**Product**
A weld-mount feedthrough that carries five Type K thermocouple circuits through the wall of an ultra-high vacuum chamber.

**Who needs it**
Chamber builders and laboratories that must read five temperatures through one small port.

**Targets**
- Added error: 2 °C at most, with 50 °C between the inside terminals and the outside cables.
- Vacuum to 1e-10 mbar, one atmosphere outside, helium leak below 1e-9 mbar·l/s.
- Bake at 450 °C, heated at up to 20 °C a minute. Cable connectors may come off first; in use they see 100 °C.
- Insulation to the chamber: 100 MΩ at 500 V.
- Outside, connectors fitted: within 80 mm diameter and 85 mm of the weld edge.
- Inside: connection points 65 to 115 mm from the weld edge, everything within a 35 mm circle.
- Connectors cannot be fitted reversed. Each pulls off by hand with 2 to 15 N, clear of its neighbours.
- Mass with connectors: 120 g at most.

**Must fit**
- Port bored 38.1 mm, edge-welded from the vacuum side.
- Miniature flat-pin thermocouple connectors, ASTM E1684: pins at 7.9 mm centres, 2.4 mm (positive) and 3.2 mm (negative) wide, 0.8 mm thick. We supply the cable halves.
- Flat duplex 24 AWG cable, 1.4 x 2.4 mm.
- Sensor leads with eyelets for M2 or 2-56 screws, which the user supplies.

**Volume and cost**
- 1,000 a year.
- Works cost below €150.

**Shop**
We are a vacuum component maker with machining, sheet metal, presswork, welding and furnaces. Suppliers cover castings, forgings, plastic and rubber mouldings, glass, ceramics, wire goods, plating, printed parts and fasteners.

## Design

## What the wall does to a millivolt signal

Type K gives about 41 µV per °C. Any length of a different metal with a temperature difference along it adds an error. With copper pins, the whole 50 °C in the brief would be lost. So each leg keeps one alloy from the inside terminal to the cable clamp: ten separate conductors.

The mechanical load is small. One atmosphere on a 38 mm disc is 0.101 N/mm² x 1,135 mm² = 115 N. Heat is the hard case: the 450 °C bake rules out elastomers and potting, and steel shrinks more than ceramic after brazing.

## Ten small seals instead of one large one

One alumina disc could carry all ten leads, but it would be about 30 mm across. Steel and alumina differ by roughly 10 millionths per °C, so cooling through 950 °C gives 30 x 950 x 0.00001 = 0.29 mm of mismatch. A 5 mm insulator sees 0.05 mm. I choose ten small alumina seals, eight near a 24 mm circle and two in the middle.

They stand on the floor of a stainless 304 cup, 38.02 mm across for the 38.1 mm port. A solid plug 12.7 mm long would weigh about 100 g; with some 66 g of seals, wires and connectors it would break the 120 g limit. The cup has a 3.2 mm floor and a 0.8 mm wall and weighs about 33 g. Its wall puts 9.5 mm of thin steel between the weld edge and the floor, which keeps welding heat from the seals.

## A seal that can flex

Each seal has a Kovar sleeve, an alumina insulator and a Kovar cap. The sleeve's neck fills the floor's 4.0 mm hole with a 0.035 mm gap a side. Its 0.3 mm wall holds the insulator only near the mouth. Below that, the insulator's foot is 4.48 mm across in a 5.0 mm bore for 2 mm of height, so the wall can bend between steel and ceramic. A notch across the foot vents this room to the chamber.

The cap laps the insulator by 2.5 mm, and its 2.7 mm crown is the braze land for the wire. Air pressure pushes cap, insulator and sleeve onto their seats.

The cap is live and the sleeve earthed. Between the metallised bands 4.7 mm of ceramic stays bare. A wire pushed sideways meets the ceramic bore after 0.15 mm and is still about 0.8 mm from the sleeve.

## Room for five connectors

The connectors are 25.4 x 16 x 8 mm. With straight wires, the outer four would have inner faces 6.45 mm from the axis but half-widths of 8 mm, so their corners would collide. Turned fully sideways, even with a sharp bend, they would reach 11.3 + 7.5 + 25.4 = 44.2 mm from the axis: 88 mm across, over the limit.

A 30° splay clears both. The outer connectors reach about 34 mm from the axis and stay more than 4 mm from the middle one. The wires are 1.3 mm in diameter and bend at 20 mm radius. The middle pair is turned 30° to two of the others and 60° to the other two.

## Terminals inside, blades outside

Flat tabs are spot welded to the wires inside, with 2.6 mm holes for M2 or 2-56 screws. The tips of a pair lie 76.2 and 101.6 mm from the weld edge. The stagger shows polarity and keeps the two screws apart.

Outside, 0.8 mm blades are welded on at the connector's widths and spacing. The positive slot is 3.0 mm wide at its mouth, so the 3.2 mm negative blade enters only about 1 mm, as far as its rounded nose allows.

## Gripping a blade without a foreign metal in the circuit

A contact of the blade's own alloy would be a poor spring, so the jobs are split. A 301 stainless spring presses the blade against the contact, and the contact's turned-up nose bears on the slot's roof.

The spring is 1.0 x 0.6 mm, about 10.2 mm long, and deflects 0.54 mm. Its force is 3EIδ/L³, about 5 N. Two blades with two faces each, at a friction coefficient of 0.2 to 0.4, give 4 to 8 N to pull the connector off. There is no latch.

A brass bush clamps the spring under its flange, carries the contact on top and takes the terminal screw. The cable core lies directly on the contact, so brass is not in the signal path.

## Processes at 10,000 seals a year

- **Sleeves** are deep drawn. Turned from bar, each would keep about 34 mm³ of 214 mm³ of costly alloy. Drawing asks for one wall thickness and rounded corners.
- **Caps** are turned in one chucking, so skirt and wire hole run true. **Cups** are turned, then drilled and reamed.
- **Insulators** are pressed, fired and ground, then metallised in two bands.
- **Filler rings** are single turns of 0.5 mm fine silver wire, each lying on a seat at its joint. Kovar and steel are nickel plated where silver must wet them.
- **Tabs, blades, contacts and springs** are stamped from strip. One die makes the contacts in both alloys.
- **Connector bodies and covers** are injection moulded in PA6-GF30, with 0.6° draft and one slide for the slots. **Grommets** are compression moulded silicone.

The €150 aim decides that all forty seal joints are brazed in one furnace run.

Bought parts are M2 screws, threaded inserts and silver-copper-palladium preforms. The palladium lets that filler wet the bare wires.

## Order of assembly

1. Stand the cup air side up. Stack foot ring, sleeve, insulator, two rings, cap and preform on each seat.
2. Thread the wires in from the air side; this is why their vacuum ends are straight. A magnet tells the nickel wires from the nichrome.
3. Braze at about 980 °C and leak test.
4. Spot weld tabs and blades, the middle pair first.
5. In each connector fit inserts, springs, bushes, contacts, terminal screws, grommet, cover and cover screws. Push the connectors on.

## Check against the brief

- **Added error: missed.** The conductors are nichrome and nickel 200, the nearest general grades. They give an estimated 26 µV per °C, so 50 °C adds 50 x 15/41 = 18 °C. Certified Type K wire and strip must replace them before sale; no size changes.
- **Vacuum and leak rate:** to be tested. One atmosphere: met, with 1.24 x 0.101 x (18.2/3.2)² = 4 MPa in the floor and some 12 MPa at its holes; 304 at 450 °C yields above 100 MPa.
- **Bake and heating rate:** to be tested. The sealed assembly is all metal and ceramic, and its first filler to melt does so at about 900 °C.
- **Connectors at 100 °C:** to be tested.
- **Insulation:** to be tested, with 4.7 mm of bare ceramic outside and, inside, about 0.8 mm between a leaning wire and the sleeve.
- **Outside room:** met, about 69 of 80 mm across and 72.9 of 85 mm from the weld edge.
- **Inside room:** met. Screw holes lie at 73.2 and 98.6 mm, the furthest tip at 101.6 mm, and the tabs stay within a 28.5 mm circle. The 35 mm limit leaves 3.6 mm over an outer tab for its screw.
- **Reversed fitting:** met, blocked by blade width.
- **Pull-off force:** to be tested, 4 to 8 N expected.
- **Clear of neighbours:** met, by more than 4 mm.
- **Mass:** met, 99 of 120 g.
- **Port, pins, cable and screws:** met, with a 38.02 mm cup, pins 2.4 and 3.2 x 0.8 mm at 7.9 mm centres, and 2.6 mm screw holes. The grommet's wall is squeezed 13 to 20% on the cable.
- **Cost:** not costed; quotes and shop times must be added up before release. Drawn sleeves, shared tooling and the single braze run serve it.

Weak spots that stay open:

- The furnace leaves the wires soft. An estimated 2.4 N sideways on a connector bends them, so cables need support: a bracket must be designed, and none is in the model yet. A straight pull-off at 8 N bends them less, as its line passes within 5 mm of the wires' roots.
- The spring works at about 5.2 x 10.2 / 0.06 = 880 MPa, and an estimated 1,200 MPa if the connector is rocked. Full-hard 301 yields at about 965 MPa, so it would take a set; it needs a harder temper or a longer, thinner arm.
- A leaking seal cannot be repaired; the cup is cut out. Whether that will do is a question to the buyer, not yet answered.

design.py (build123d, millimetres) builds the pieces and their assembly, and ends with product, the parts list, where each made piece names the folder of its shop programs. Its other words: bodies: what moves as one, the first standing still; joins: how the copies of a body hold; joints: a tree, each at 0 in the pose drawn; holds_by: the pair that keeps a setting, or hand, or load; lifted: off the floor for this move; flexible: thin and springy; stops: copies that meet at the end of a range; order: each copy with the way it comes from, and how far; show: about six seconds of the product at work; stands: false if it is held, hung or bolted down; mounted: what a wall, door or bench holds; comes_out: pulls right out; bends: pressed aside as the other moves; part_of: the larger machine; yearly: how many are made in a year; spec: the ratings, loads, sizes and flows of such a product.

FILE: design.py
from math import asin, cos, degrees, radians, sin, tan

from build123d import *


# Weld adapter: weld mount for a 38.1 (1.5 in) port, TIG welded round its rim
CUP_D, CUP_L, CUP_WALL, CUP_FLOOR = 38.02, 12.7, 0.8, 3.2
CUP_CORNER_R, CUP_CHAMFER, RIM_BREAK = 0.5, 0.3, 0.1
SEAT_D, SEAT_CHAMFER = 4.0, 0.2
PAIR_R = 11.3
OUTER_ANGLES, MIDDLE_ANGLE = (0, 90, 180, 270), 120

# Seals: heights from the cup's air face
SHELL_D, SLEEVE_H, CAP_D, CAP_H, CAP_R, SEAL_H = 5.6, 4.0, 5.4, 5.2, 0.4, 15.0
LIP = 0.3  # the sleeve's flared mouth
WIRE_D = 1.3
SHELL_T, SHELL_R = 0.3, 0.2  # the sleeve's wall, and the inside corners of sleeve and cap
FILLER_D, RING_PLAY = 0.5, 0.05
BRAZE_GAP, METALLISING = 0.035, 0.025  # a side
CAP_BORE, CAP_LAP, WIRE_BORE = 4.6, 2.5, 1.35  # the cap's skirt laps the ceramic; all its crown is braze land for the wire
NECK_D = SEAT_D - 2 * BRAZE_GAP
WALL_R, NECK_R = (SHELL_D - SHELL_T) / 2, (NECK_D - SHELL_T) / 2
SLEEVE_LINE = [(NECK_R, -CUP_FLOOR), (NECK_R, SHELL_T / 2), (WALL_R, SHELL_T / 2), (WALL_R, SLEEVE_H - LIP), (WALL_R + LIP, SLEEVE_H)]
# Beside the insulator's relieved foot the sleeve is free, and flexes between steel and ceramic; a notch vents that room
FOOT_L, VENT_W, VENT_DEPTH = 2.0, 0.8, 0.5
INSULATOR_BORE, INSULATOR_CHAMFER = 1.6, 0.15
INSULATOR_D = SHELL_D - 2 * (SHELL_T + BRAZE_GAP + METALLISING)
SPIGOT_D = CAP_BORE - 2 * (BRAZE_GAP + METALLISING)
INSULATOR_L = SEAL_H - CAP_H + CAP_LAP - SHELL_T
SHOULDER_AT = INSULATOR_L - CAP_LAP - FILLER_D
# Only two bands round the insulator are metallised (from, to); foot, end faces and bore are bare, so a bent lead leans on ceramic
METAL_BANDS = [(FOOT_L, 4.3), (SHOULDER_AT, INSULATOR_L - INSULATOR_CHAMFER)]
# A ring of filler for each joint, enough for its whole gap and a fillet: the diameter it lies round, the height of its seat
RINGS = {"Foot ring": (5.5, 0),  # on the cup, under the sleeve's corner
         "Braze ring": (INSULATOR_D, SLEEVE_H + SHELL_T / 4),  # in the sleeve's flare
         "Cap ring": (SPIGOT_D, SHELL_T + SHOULDER_AT),  # shut in between the insulator's shoulder and the cap
         "Wire ring": (WIRE_D, SEAL_H)}  # on the cap's crown

# Blades and slots: miniature flat-pin thermocouple connector, ASTM E1684
POLES = ("Positive", "Negative")
BLADE_PITCH, BLADE_T, BLADE_IN = 7.9, 0.8, 12.0
BLADE_W = {"Positive": 2.4, "Negative": 3.2}
POLE_Y = {"Positive": -BLADE_PITCH / 2, "Negative": BLADE_PITCH / 2}
BLADE_LAP, TIP_FLAT, STRIP_R = 7.5, 0.2, 0.3
WAIST_AT, WAIST_R, WAIST_DEPTH = 5.0, 6.0, 0.35

# Wires and vacuum tabs; the tab's hole takes a 2-56 or M2 screw, which is fitted with the sensor's wire
REACH = {"Positive": 76.2, "Negative": 101.6}
BEND_AT, BEND_R, SPLAY, BENT_LEG = 29.5, 20.0, 30, 8.5
MIDDLE_END = 47.5
TAB_L, HEAD_L, HEAD_W, TAB_HOLE = 27.5, 6.0, 4.7, 2.6

# Socket: x from the mating face, z from the back
SOCKET_L, SOCKET_W, SOCKET_H = 25.4, 16.0, 8.0
NOSE_R, TAIL_R, DRAFT = 0.3, 2.0, 0.6
SLOPE = tan(radians(DRAFT))
SEAM_X, STEP_X, LEDGE_Z, DECK_Z, SEAM_GAP = 13.1, 18.0, 6.0, 4.0, 0.1
FLUTE_X, FLUTE_PITCH, FLUTES, FLUTE_R, FLUTE_DEPTH = 14.7, 3.1, 3, 1.5, 0.5
MOUNT_XS, MOUNT_D, MOUNT_SINK = (3.5, 10.0), 2.3, 4.6
MARK_D, MARK_BAR, MARK_DEPTH = 2.6, 0.6, 0.5
BLADE_Z, ROOF_Z, SLOT_PLAY, SIDE_PLAY = 3.4, 5.2, 0.2, 0.3  # the slot behind its mouth
FUNNEL_H, FUNNEL_L = 0.35, 0.8  # the mouth's lead-in
STEM_Z = 1.0
COVER_SCREW_X, COVER_SCREW_PITCH, COUNTERBORE_D, SCREW_SEAT_Z = 22.3, 10.0, 4.6, 6.3
TERMINAL_X, POCKET_W, POCKET_R, DIVIDER_W = 16.2, 5.0, 0.3, 1.0
ROOM_X, ROOM_L, ROOM_Z, ROOM_R = 14.0, 5.2, 7.2, 0.6  # room for the screw heads on their conductors
CABLE_D, GROOVE_D, GROOVE_X, GROOVE_L = 4.0, 5.6, 20.0, 1.2  # cable entry, and the groove for the grommet's flange
INSERT_HOLE_DEPTH = 3.2
TERMINALS = [(TERMINAL_X, POLE_Y[pole]) for pole in POLES]
COVER_SCREWS = [(COVER_SCREW_X, side * COVER_SCREW_PITCH / 2) for side in (-1, 1)]

# Each blade is pinched between a steel spring and a contact of its own alloy, whose turned-up nose bears on the slot's roof
CONTACT_T, CONTACT_L, CONTACT_W, CONTACT_HOLE, PAD_W = 0.5, 14.2, 1.4, 2.2, 4.6
CONTACT_Z = BLADE_Z + BLADE_T
LEAD_ANGLE, LEAD_R = 25, 0.5
LEAD_L = (ROOF_Z - CONTACT_Z - CONTACT_T - LEAD_R * (1 - cos(radians(LEAD_ANGLE)))) / sin(radians(LEAD_ANGLE))
CONTACT_LEAF = (CONTACT_T, CONTACT_W, CONTACT_HOLE, CONTACT_L, LEAD_R, [(LEAD_ANGLE, LEAD_L)])
# The spring is drawn as fitted; set free, its crown stands 0.54 higher, and it presses with about 5 N
SPRING_T, SPRING_W, SPRING_Z, SPRING_R, SPRING_HOLE = 0.6, 1.0, 2.5, 2.4, 3.4
SPRING_ROOT, SPRING_ARM, SPRING_FREE = 2.8, 9.6, 3.2
RAMP_ANGLE, RAMP_L = 32, 2.0
SPRING_RISE = degrees(asin((BLADE_Z - SPRING_Z - SPRING_T) / SPRING_ARM))
SPRING_LEAF = (SPRING_T, SPRING_W, SPRING_HOLE, SPRING_ROOT, SPRING_R, [(SPRING_RISE, SPRING_ARM), (-SPRING_RISE - RAMP_ANGLE, RAMP_L)])
# The terminal bush's flange clamps the spring and carries the contact; a plain pilot starts it in its hole
BUSH_D, BUSH_L, FLANGE_D, PILOT_D, PILOT_L = 3.03, 2.1, 4.5, 2.9, 0.3
FLANGE_H = CONTACT_Z - SPRING_Z - SPRING_T
# Closing the cover squeezes the grommet's wall 13 to 20% onto 24 AWG duplex cable of 1.4 x 2.4
GROMMET_D, GROMMET_BORE, GROMMET_L, GROMMET_PLAY = 4.2, (2.2, 1.2), 5.0, 0.1

# M2 hardware: ISO 7045 screws, heat-set inserts
THREAD_D, THREAD_PITCH, CLEAR_D = 2.0, 0.4, 2.4
COVER_SCREW_L, TERMINAL_SCREW_L = 5, 3
PAN_D, PAN_H, PAN_R = 4.0, 1.6, 0.95
CROSS_L, CROSS_W, CROSS_DEPTH = 2.6, 0.55, 1.2
INSERT_D, INSERT_L = 3.0, 2.5

ROLL, LEAN, RIM_HEIGHT = 45, 5.3, 22.8

ON_BASE = (Align.CENTER, Align.CENTER, Align.MIN)
FROM_LEFT = (Align.MIN, Align.CENTER)
FROM_FACE = (Align.MIN, Align.CENTER, Align.MIN)
HANGING = (Align.CENTER, Align.CENTER, Align.MAX)

# A pair's frame: x along the axis from the rim to the air side, z outward; the middle pair comes first
PAIRS = [Rot(MIDDLE_ANGLE, 0, 0)] + [Rot(angle, 0, 0) * Pos(0, 0, PAIR_R) for angle in OUTER_ANGLES]
AXIAL = Rot(0, 90, 0)
SEATS = [tuple((AXIAL.inverse() * pair * Pos(0, POLE_Y[pole], 0)).position)[:2] for pair in PAIRS for pole in POLES]


def make_weld_adapter():
    with BuildPart() as cup:
        Cylinder(CUP_D / 2, CUP_L, align=ON_BASE)
        Cylinder(CUP_D / 2 - CUP_WALL, CUP_L - CUP_FLOOR, align=ON_BASE, mode=Mode.SUBTRACT)
        fillet(cup.edges().filter_by(GeomType.CIRCLE).group_by(Axis.Z)[1], CUP_CORNER_R)
        chamfer(cup.edges().group_by(Axis.Z)[0], RIM_BREAK)
        chamfer(cup.edges().group_by(Axis.Z)[-1], CUP_CHAMFER)
        with Locations(*SEATS):
            Hole(SEAT_D / 2)
        chamfer(cup.edges(Select.LAST).filter_by(GeomType.CIRCLE), SEAT_CHAMFER)
    return cup.part


def make_sleeve():
    with BuildPart() as sleeve:
        with BuildSketch(Plane.XZ):
            with BuildLine():
                FilletPolyline(*SLEEVE_LINE, radius=SHELL_R + SHELL_T / 2)
            trace(line_width=SHELL_T)
        revolve(axis=Axis.Z)
    return sleeve.part


def make_cap():
    with BuildPart() as cap:
        Cylinder(CAP_D / 2, CAP_H, align=ON_BASE)
        fillet(cap.edges().sort_by(Axis.Z)[-1], CAP_R)
        chamfer(cap.edges().sort_by(Axis.Z)[0], RIM_BREAK)
        Cylinder(CAP_BORE / 2, CAP_LAP, align=ON_BASE, mode=Mode.SUBTRACT)
        fillet(cap.edges(Select.LAST).sort_by(Axis.Z)[-1], SHELL_R)
        Hole(WIRE_BORE / 2)
    return cap.part


def make_insulator():
    with BuildPart() as insulator:
        Cylinder(SPIGOT_D / 2, INSULATOR_L, align=ON_BASE)
        chamfer(insulator.edges().filter_by(GeomType.CIRCLE), INSULATOR_CHAMFER)
        with Locations((0, 0, FOOT_L)):
            Cylinder(INSULATOR_D / 2, SHOULDER_AT - FOOT_L, align=ON_BASE)
        fillet(insulator.edges(Select.NEW).filter_by(GeomType.CIRCLE), INSULATOR_CHAMFER)
        Hole(INSULATOR_BORE / 2)
        Box(INSULATOR_D, VENT_W, VENT_DEPTH, align=ON_BASE, mode=Mode.SUBTRACT)
    return insulator.part


def ring_radius(name):
    return (RINGS[name][0] + RING_PLAY + FILLER_D) / 2


def make_ring(name):
    # Drawn as laid on its seat; in the furnace it runs into the gap and leaves a fillet
    with BuildPart() as ring:
        Torus(ring_radius(name), FILLER_D / 2, align=ON_BASE)
    return ring.part


def make_middle_wire(pole):
    with BuildPart() as wire:
        with BuildSketch(Plane.YZ.offset(HEAD_L - REACH[pole])):
            Circle(WIRE_D / 2)
        extrude(amount=REACH[pole] - HEAD_L + MIDDLE_END)
    return wire.part


def make_outer_wire(pole):
    with BuildPart() as wire:
        with BuildLine(Plane.XZ):
            Line((HEAD_L - REACH[pole], 0), (BEND_AT, 0))
            bend = CenterArc((BEND_AT, BEND_R), BEND_R, -90, SPLAY)
            PolarLine(bend @ 1, BENT_LEG, SPLAY)
        with BuildSketch(Plane.YZ.offset(HEAD_L - REACH[pole])):
            Circle(WIRE_D / 2)
        sweep()
    return wire.part


def shank(pole, length):
    """The round-nosed strip of a blade or tab; a waist marks the negative alloy."""
    with BuildSketch(mode=Mode.PRIVATE) as strip:
        Rectangle(length, BLADE_W[pole], align=FROM_LEFT)
        fillet(strip.vertices().group_by(Axis.X)[-1], (BLADE_W[pole] - TIP_FLAT) / 2)
        if pole == "Negative":
            with Locations((length - WAIST_AT, 0)), GridLocations(0, BLADE_W[pole] + 2 * (WAIST_R - WAIST_DEPTH), 1, 2):
                Circle(WAIST_R, mode=Mode.SUBTRACT)
    return strip.sketch


def make_blade(pole):
    with BuildPart() as blade:
        with BuildSketch() as flat:
            add(shank(pole, BLADE_LAP + BLADE_IN))
            fillet(flat.vertices().group_by(Axis.X)[0], STRIP_R)
        extrude(amount=BLADE_T)
    return blade.part


def make_tab(pole):
    with BuildPart() as tab:
        with BuildSketch() as flat:
            add(shank(pole, TAB_L))
            Rectangle(HEAD_L, HEAD_W, align=FROM_LEFT)
            fillet(flat.vertices().filter_by_position(Axis.X, 0, HEAD_L), STRIP_R)
            with Locations((HEAD_L / 2, 0)):
                Circle(TAB_HOLE / 2, mode=Mode.SUBTRACT)
        extrude(amount=BLADE_T)
    return tab.part


def leaf(thickness, width, hole, flat, radius, bends):
    """A pierced pad with a finger: flat at first, then bent by each (angle up, straight length after it)."""
    with BuildPart() as strip:
        with BuildSketch(Plane.XZ):
            with BuildLine():
                run = Line((PAD_W / 2, thickness / 2), (-flat, thickness / 2))
                for angle, length in bends:
                    bend = JernArc(run @ 1, run % 1, radius + thickness / 2, -angle)
                    run = PolarLine(bend @ 1, length, direction=bend % 1)
            trace(line_width=thickness)
        extrude(amount=PAD_W / 2, both=True)
        with BuildSketch(), Locations((-PAD_W / 2, 0)), GridLocations(0, width + PAD_W, 1, 2):
            RectangleRounded(TERMINAL_X, PAD_W, STRIP_R, align=(Align.MAX, Align.CENTER))
        extrude(amount=SOCKET_H, both=True, mode=Mode.SUBTRACT)
        Hole(hole / 2)
    return strip.part


def make_contact():
    return leaf(*CONTACT_LEAF)


def make_spring():
    """Its ramp dips into the slot's stem, so that a blade always rides up over it."""
    return leaf(*SPRING_LEAF)


def make_terminal_bush():
    with BuildPart() as bush:
        Cylinder(FLANGE_D / 2, FLANGE_H, align=ON_BASE)
        Cylinder(BUSH_D / 2, BUSH_L - PILOT_L, align=HANGING)  # knurled up to 3.25
        Cylinder(PILOT_D / 2, BUSH_L, align=HANGING)
        chamfer(bush.edges().sort_by(Axis.Z)[0], RIM_BREAK)
        Hole(THREAD_D / 2)
    return bush.part


def make_grommet():
    with BuildPart() as grommet:
        Cylinder(GROOVE_D / 2 - GROMMET_PLAY, GROOVE_L - 2 * GROMMET_PLAY, align=ON_BASE)
        Cylinder(GROMMET_D / 2, GROMMET_L, align=ON_BASE)
        with BuildSketch():
            SlotOverall(*GROMMET_BORE, rotation=90)
        extrude(amount=GROMMET_L, mode=Mode.SUBTRACT)
    return grommet.part


def socket_outline():
    with BuildSketch(mode=Mode.PRIVATE) as outline:
        Rectangle(SOCKET_L, SOCKET_W, align=FROM_LEFT)
        fillet(outline.vertices().group_by(Axis.X)[-1], TAIL_R)
        fillet(outline.vertices().group_by(Axis.X)[0], NOSE_R)
        with Locations((FLUTE_X, 0)), GridLocations(FLUTE_PITCH, SOCKET_W + 2 * (FLUTE_R - FLUTE_DEPTH), FLUTES, 2):
            Circle(FLUTE_R, mode=Mode.SUBTRACT)
    return outline.sketch


def cover_side(gap):
    """The stepped part of the socket's side that belongs to the cover."""
    seam, step, lean = SEAM_X + gap, STEP_X + gap, (SOCKET_H - LEDGE_Z) * SLOPE
    with BuildSketch(Plane.XZ, mode=Mode.PRIVATE) as side:
        Polygon((seam - lean, SOCKET_H), (seam, LEDGE_Z), (step - lean, LEDGE_Z), (step, DECK_Z),
                (SOCKET_L, DECK_Z), (SOCKET_L, SOCKET_H), align=None)
    return side.sketch


def blade_slot(pole):
    """A T-shaped core: the thin bar guides the blade, the stem holds the spring, and a groove over the bar the contact."""
    length, reach, bar = TERMINAL_X - PAD_W / 2, BLADE_IN - BLADE_W[pole] / 3, BLADE_T + SLOT_PLAY
    floor = BLADE_Z - SLOT_PLAY / 2
    flare = [(0, reach * SLOPE + FUNNEL_H), (FUNNEL_L, (reach - FUNNEL_L) * SLOPE), (reach, 0)]
    sections = [(BLADE_W[pole] + SIDE_PLAY, [(x, floor - h) for x, h in flare] + [(x, floor + bar + h) for x, h in reversed(flare)]),
                (SPRING_W + SLOT_PLAY, [(0, STEM_Z), (length, SPRING_Z - SLOT_PLAY / 2), (length, CONTACT_Z), (0, CONTACT_Z)]),
                (CONTACT_W + SLOT_PLAY, [(0, CONTACT_Z - SLOT_PLAY), (length, CONTACT_Z - SLOT_PLAY), (length, ROOF_Z), (0, ROOF_Z)])]
    with BuildPart(mode=Mode.PRIVATE) as slot:
        for width, corners in sections:
            with BuildSketch(Plane.XZ.offset(-POLE_Y[pole])):
                Polygon(*corners, align=None)
            extrude(amount=width / 2 + length * SLOPE, both=True)
        draft(slot.faces().filter_by(Axis.Y), Plane.YZ, DRAFT)
        # The slot narrows in two cheeks that take the blade's nose and stop the socket
        with BuildSketch(Plane.XY.offset(floor)), Locations((0, POLE_Y[pole])):
            add(shank(pole, BLADE_IN))
        extrude(amount=bar)
    return slot.part


def cable_entry():
    with BuildPart(mode=Mode.PRIVATE) as entry:
        for x, diameter, length in ((STEP_X, CABLE_D, SOCKET_L), (GROOVE_X, GROOVE_D, GROOVE_L)):
            with BuildSketch(Plane.YZ.offset(x)), Locations((0, DECK_Z)):
                Circle(diameter / 2)
            extrude(amount=length)
    return entry.part


def make_socket_body():
    with BuildPart() as body:
        extrude(socket_outline(), SOCKET_H)
        draft(body.faces() - body.faces().filter_by(Plane.XY), Plane.XY, DRAFT)
        extrude(cover_side(0), SOCKET_W, both=True, mode=Mode.SUBTRACT)
        with BuildSketch(-Plane.XY.offset(LEDGE_Z)), Locations(*TERMINALS):
            RectangleRounded(POCKET_W, POCKET_W, POCKET_R)
        extrude(amount=LEDGE_Z - SPRING_Z, taper=DRAFT, mode=Mode.SUBTRACT)
        # Behind the screws the rib thins to a divider, and a core of the cable passes on each side of it
        with Locations((TERMINAL_X, 0, DECK_Z)), GridLocations(0, BLADE_PITCH / 2 + DIVIDER_W, 1, 2):
            Box(POCKET_W, BLADE_PITCH / 2, SOCKET_H, align=FROM_FACE, mode=Mode.SUBTRACT)
        add([cable_entry(), *[blade_slot(pole) for pole in POLES]], mode=Mode.SUBTRACT)
        with Locations(Plane.XY.offset(DECK_Z)), Locations(*TERMINALS, *COVER_SCREWS):
            Hole(INSERT_D / 2, INSERT_HOLE_DEPTH)
        with Locations(*[(x, 0, SOCKET_H) for x in MOUNT_XS]):
            CounterSinkHole(MOUNT_D / 2, MOUNT_SINK / 2, counter_sink_angle=90)
        # Polarity: a cross and a bar stand in round recesses
        with BuildSketch(Plane.XY.offset(SOCKET_H)):
            for pole in POLES:
                with Locations((MOUNT_XS[1], POLE_Y[pole])):
                    Circle(MARK_D / 2)
                    Rectangle(MARK_BAR, 2 * MARK_D, mode=Mode.SUBTRACT)
                    if pole == "Positive":
                        Rectangle(2 * MARK_D, MARK_BAR, mode=Mode.SUBTRACT)
        extrude(amount=-MARK_DEPTH, mode=Mode.SUBTRACT)
    return body.part


def make_socket_cover():
    with BuildPart() as cover:
        with BuildSketch(Plane.XY.offset(SOCKET_H)):
            add(socket_outline())
        extrude(amount=DECK_Z - SOCKET_H)
        draft(cover.faces() - cover.faces().filter_by(Plane.XY), Plane.XY.offset(SOCKET_H), -DRAFT)
        extrude(cover_side(SEAM_GAP), SOCKET_W, both=True, mode=Mode.INTERSECT)
        with BuildSketch(Plane.XY.offset(DECK_Z)), Locations((ROOM_X, 0)):
            RectangleRounded(ROOM_L, BLADE_PITCH + POCKET_W, ROOM_R, align=FROM_LEFT)
        extrude(amount=ROOM_Z - DECK_Z, taper=DRAFT, mode=Mode.SUBTRACT)
        fillet(cover.edges(Select.LAST).group_by(Axis.Z)[-1], POCKET_R)
        add(cable_entry(), mode=Mode.SUBTRACT)
        with Locations(Plane.XY.offset(SOCKET_H)), Locations(*COVER_SCREWS):
            CounterBoreHole(CLEAR_D / 2, COUNTERBORE_D / 2, SOCKET_H - SCREW_SEAT_Z)
    return cover.part


def make_screw(length):
    with BuildPart() as screw:
        Cylinder(PAN_D / 2, PAN_H, align=ON_BASE)
        fillet(screw.edges().sort_by(Axis.Z)[-1], PAN_R)
        Cylinder(THREAD_D / 2, length, align=HANGING)
        with BuildSketch(Plane.XZ, Plane.YZ), Locations((0, PAN_H)):
            Polygon((CROSS_L / 2, 0), (-CROSS_L / 2, 0), (-CROSS_W, -CROSS_DEPTH), (CROSS_W, -CROSS_DEPTH), align=None)
        extrude(amount=CROSS_W / 2, both=True, mode=Mode.SUBTRACT)
    return screw.part


def make_insert():
    with BuildPart() as insert:
        Cylinder(INSERT_D / 2, INSERT_L, align=HANGING)  # at the size of its hole, without the knurl
        Hole(THREAD_D / 2)
    return insert.part


POSE = Pos(0, 0, RIM_HEIGHT) * Rot(0, -LEAN, 0) * Rot(ROLL, 0, 0)
BENT_END = Pos(BEND_AT, 0, BEND_R) * Rot(0, -SPLAY, 0) * Pos(BENT_LEG, 0, -BEND_R)
# A plug is the underside of a pair's blades where the wires end: over the middle wires, under the outer ones
PLUGS = [POSE * PAIRS[0] * Pos(MIDDLE_END, 0, WIRE_D / 2)] + [POSE * pair * BENT_END * Pos(0, 0, -WIRE_D / 2 - BLADE_T) for pair in PAIRS[1:]]
SEALS = [POSE * AXIAL * Pos(x, y, CUP_L) for x, y in SEATS]
WIRES = {pole: [POSE * pair * Pos(0, POLE_Y[pole], 0) for pair in PAIRS] for pole in POLES}
TABS = {pole: [wire * Pos(-REACH[pole], 0, WIRE_D / 2) for wire in WIRES[pole]] for pole in POLES}
BLADES = {pole: [plug * Pos(-BLADE_LAP, POLE_Y[pole], 0) for plug in PLUGS] for pole in POLES}
SOCKETS = [plug * Pos(0, 0, -BLADE_Z) for plug in PLUGS]


def in_sockets(points, z):
    return [socket * Pos(x, y, z) for socket in SOCKETS for x, y in points]


def in_seals(z):
    return [seal * Pos(0, 0, z) for seal in SEALS]


def copies(piece, places):
    return [place * piece for place in places]


def rings(name):
    return copies(make_ring(name), in_seals(RINGS[name][1]))


if __name__ == "__main__":
    assembly = Compound(children=[
        POSE * AXIAL * make_weld_adapter(),  # Weld adapter-1
        *copies(make_sleeve(), SEALS),  # Sleeve
        *rings("Foot ring"),  # Foot ring
        *copies(make_insulator(), in_seals(SHELL_T)),  # Insulator
        *rings("Braze ring"),  # Braze ring
        *rings("Cap ring"),  # Cap ring
        *copies(make_cap(), in_seals(SEAL_H - CAP_H)),  # Cap
        *rings("Wire ring"),  # Wire ring
        WIRES["Positive"][0] * make_middle_wire("Positive"),  # Positive middle wire-1
        WIRES["Negative"][0] * make_middle_wire("Negative"),  # Negative middle wire-1
        *copies(make_outer_wire("Positive"), WIRES["Positive"][1:]),  # Positive outer wire
        *copies(make_outer_wire("Negative"), WIRES["Negative"][1:]),  # Negative outer wire
        *copies(make_tab("Positive"), TABS["Positive"]),  # Positive tab
        *copies(make_tab("Negative"), TABS["Negative"]),  # Negative tab
        *copies(make_blade("Positive"), BLADES["Positive"]),  # Positive blade
        *copies(make_blade("Negative"), BLADES["Negative"]),  # Negative blade
        *copies(make_socket_body(), SOCKETS),  # Socket body
        *copies(make_insert(), in_sockets(COVER_SCREWS, DECK_Z)),  # Insert
        *copies(make_spring(), in_sockets(TERMINALS, SPRING_Z)),  # Backing spring
        *copies(make_terminal_bush(), in_sockets(TERMINALS, SPRING_Z + SPRING_T)),  # Terminal bush
        *copies(make_contact(), in_sockets(TERMINALS[:1], CONTACT_Z)),  # Positive contact
        *copies(make_contact(), in_sockets(TERMINALS[1:], CONTACT_Z)),  # Negative contact
        *copies(make_screw(TERMINAL_SCREW_L), in_sockets(TERMINALS, CONTACT_Z + CONTACT_T)),  # Terminal screw
        *copies(make_grommet(), [socket * Pos(GROOVE_X + GROMMET_PLAY, 0, DECK_Z) * AXIAL for socket in SOCKETS]),  # Grommet
        *copies(make_socket_cover(), SOCKETS),  # Socket cover
        *copies(make_screw(COVER_SCREW_L), in_sockets(COVER_SCREWS, SCREW_SEAT_Z)),  # Cover screw
    ])

ALLOY = {"Positive": "nichrome", "Negative": "nickel alloy 200"}
FILLER = "fine silver"  # vacuum grade BVAg-0; every face that it must wet is nickel plated
STEEL, SEAL_ALLOY, ALUMINA, NYLON = "stainless steel 304", "nickel alloy Kovar", "ceramic Al2O3", "PA6-GF30"
SPRING_STEEL, BRASS, RUBBER = "stainless spring steel 301", "brass C360", "silicone"
YELLOW = "#f2c81e plastic"
BARE = "stainless steel"
PULL_OFF = 16
PAIR_NUMBERS, SEAL_NUMBERS = range(1, len(PAIRS) + 1), range(1, len(SEATS) + 1)


def way(place, *vector):
    return list((place * Pos(*vector)).position - place.position)


def named(piece, numbers):
    return [f"{piece}-{n}" for n in numbers]


def batch(piece, size, n):
    """The n-th set of so many copies."""
    return named(piece, range(size * (n - 1) + 1, size * n + 1))


def wire_of(pole, n):
    return f"{pole} middle wire-1" if n == 1 else f"{pole} outer wire-{n - 1}"


def socket_steps(n, socket):
    from_above = {"from": way(socket, 0, 0, 1), "travel": 10}
    return [{"group": f"socket {n}", "steps": [
                {"put": [f"Socket body-{n}"]},
                {"put": batch("Insert", 2, n), **from_above},
                {"put": batch("Backing spring", 2, n),
                 "path": [way(socket, 0, 0, DECK_Z - SPRING_Z), way(socket, TERMINAL_X - POCKET_W / 2, 0, 0), way(socket, 0, 0, SOCKET_H)]},
                {"put": batch("Terminal bush", 2, n), **from_above},
                {"put": [f"{pole} contact-{n}" for pole in POLES], "from": way(socket, 1, 0, 0), "travel": SOCKET_L},
                {"put": batch("Terminal screw", 2, n), **from_above},
                {"put": [f"Grommet-{n}"], **from_above},
                {"put": [f"Socket cover-{n}"], **from_above},
                {"put": batch("Cover screw", 2, n), **from_above}]},
            {"put": [f"@socket {n}"], "from": way(socket, 1, 0, 0), "travel": PULL_OFF}]


AIR = way(POSE, 1, 0, 0)

product = {
    "name": "Five-pair Type K thermocouple feedthrough, weld mount",
    "yearly": 1000,
    "pieces": {
        "Weld adapter": {"folder": "weld_adapter", "material": STEEL, "finish": BARE},
        "Sleeve": {"folder": "sleeve", "material": SEAL_ALLOY, "finish": "nickel"},
        "Insulator": {"folder": "insulator", "material": ALUMINA, "finish": "white ceramic"},
        **{ring: {"folder": ring.lower().replace(" ", "_"), "material": FILLER, "finish": "silver"} for ring in ("Foot ring", "Braze ring", "Cap ring")},
        # Its palladium lets it wet the bare thermocouple alloys; it flows at 950 C, just before the silver rings
        "Wire ring": {"bought": f"braze preform AWS BVAg-32 (Ag54 Cu21 Pd25), bore {WIRE_D + RING_PLAY:g} x {FILLER_D}",
                      "material": "silver alloy", "finish": "silver", "grams": 0.012},
        "Cap": {"folder": "cap", "material": SEAL_ALLOY, "finish": "nickel"},
        **{f"{pole} {kind}": {"folder": f"{pole} {kind}".lower().replace(" ", "_"), "material": ALLOY[pole], "finish": BARE}
           for pole in POLES for kind in ("middle wire", "outer wire", "tab", "blade", "contact")},
        "Backing spring": {"folder": "backing_spring", "material": SPRING_STEEL, "finish": BARE, "flexible": True},
        "Terminal bush": {"folder": "terminal_bush", "material": BRASS, "finish": "brass",
                          "threads": [{"male": False, "d": THREAD_D, "pitch": THREAD_PITCH, "from": [0, 0, -BUSH_L], "to": [0, 0, FLANGE_H]}]},
        "Grommet": {"folder": "grommet", "material": RUBBER, "finish": "grey rubber"},
        "Socket body": {"folder": "socket_body", "material": NYLON, "finish": YELLOW},
        "Socket cover": {"folder": "socket_cover", "material": NYLON, "finish": YELLOW},
        "Insert": {"bought": f"INSERT M2x{INSERT_L}"},
        "Terminal screw": {"bought": f"ISO7045 M2x{TERMINAL_SCREW_L}", "finish": BARE},
        "Cover screw": {"bought": f"ISO7045 M2x{COVER_SCREW_L}", "finish": BARE},
    },
    "bodies": {
        "feedthrough": ["Weld adapter-1"],
        **{f"socket {n}": [f"Socket body-{n}", f"Socket cover-{n}", f"Positive contact-{n}", f"Negative contact-{n}", f"Grommet-{n}",
                           *[copy for piece in ("Insert", "Backing spring", "Terminal bush", "Terminal screw", "Cover screw") for copy in batch(piece, 2, n)]]
           for n in PAIR_NUMBERS},
    },
    "joins": [
        # One vacuum furnace run at 980 C, air side up and under a little argon, brazes all ten seals
        *[[f"Sleeve-{n}", "Weld adapter-1", "braze"] for n in SEAL_NUMBERS],
        *[[f"{shell}-{n}", f"Insulator-{n}", "braze"] for shell in ("Sleeve", "Cap") for n in SEAL_NUMBERS],
        *[[f"{ring}-{n}", f"{shell}-{n}", "braze"] for ring, shell in zip(RINGS, ("Sleeve", "Sleeve", "Cap", "Cap")) for n in SEAL_NUMBERS],
        *[[wire_of(pole, n), cap, "braze"] for n in PAIR_NUMBERS for pole, cap in zip(POLES, batch("Cap", 2, n))],
        # Resistance spot welds, like alloy to like
        *[[f"{pole} {strip}-{n}", wire_of(pole, n), "weld"] for n in PAIR_NUMBERS for pole in POLES for strip in ("tab", "blade")],
        # Pressed in hot, so that the nylon flows into their knurls
        *[[copy, f"Socket body-{n}", "press"] for n in PAIR_NUMBERS for piece in ("Insert", "Terminal bush") for copy in batch(piece, 2, n)],
    ],
    # Both blades of a pair are pinched, each between its spring and its contact; one spring and blade are named
    # It is lifted only to unplug it on a bench; in service the chamber's wall carries it
    "joints": [{"name": f"unplug {n}", "type": "slide", "on": "feedthrough", "moves": f"socket {n}",
                "at": list((socket * Pos(0, 0, BLADE_Z)).position), "axis": way(socket, 1, 0, 0), "range": [0, PULL_OFF],
                "comes_out": True, "lifted": True, "holds_by": [f"Backing spring-{2 * n}", f"Negative blade-{n}"]} for n, socket in enumerate(SOCKETS, 1)],
    # Both blades meet the cheeks of their slots, and the outer wires' ends meet the socket's face; one blade is named
    "stops": [{"joint": f"unplug {n}", "at": 0, "between": [f"Socket body-{n}", f"Negative blade-{n}"]} for n in PAIR_NUMBERS],
    "bends": [[spring, f"{pole} blade-{n}"] for n in PAIR_NUMBERS for pole, spring in zip(POLES, batch("Backing spring", 2, n))],
    "order": [
        {"group": "seals", "steps": [  # the furnace load: a fixture holds it until every joint is brazed at once
            {"put": ["Weld adapter-1"]},
            *[{"put": named(piece, SEAL_NUMBERS), "from": AIR, "travel": 20}
              for piece in ("Foot ring", "Sleeve", "Insulator", "Braze ring", "Cap ring", "Cap", "Wire ring")],
            {"put": [wire_of(pole, n) for n in PAIR_NUMBERS for pole in POLES], "from": AIR, "travel": 130}]},
        {"put": ["@seals"]},
        *[{"put": [f"{pole} {strip}-{n}" for pole in POLES], "from": way(POSE, side, 0, 0), "travel": 60}
          for n in PAIR_NUMBERS for strip, side in (("tab", -1), ("blade", 1))],
        *[step for n, socket in enumerate(SOCKETS, 1) for step in socket_steps(n, socket)],
    ],
    "show": [{"move": {f"unplug {n}": PULL_OFF for n in PAIR_NUMBERS}, "seconds": 2},
             *[{"move": {f"unplug {n}": 0}, "seconds": 0.8} for n in PAIR_NUMBERS]],
    "stands": False,
    "mounted": ["Weld adapter-1"],
    "part_of": "vacuum chamber",
    "spec": {
        "mates": [["Weld adapter-1", f"weld end {CUP_D}", list(POSE.position), way(POSE, -1, 0, 0)],
                  ["Negative blade-1", "miniature thermocouple plug, ASTM E1684"]],
        # Of cup and seals only the insides see vacuum, of the wires the lengths behind the caps, of the filler its inner edge
        "vacuum": ["Weld adapter-1", *[copy for piece in ("Sleeve", "Insulator", "Cap", *RINGS) for copy in named(piece, SEAL_NUMBERS)],
                   *[copy for n in PAIR_NUMBERS for pole in POLES for copy in (wire_of(pole, n), f"{pole} tab-{n}")]],
        "mbar": 1e-10,
        "bake_c": 450, "range_c": [-100, 450],  # with the sockets pulled off; they bear about 130 C
        "grams": 99,
        "loads": [{"on": "Weld adapter-1", "newtons": 115, "way": way(POSE, -1, 0, 0)}],  # one atmosphere on the cup
    },
}
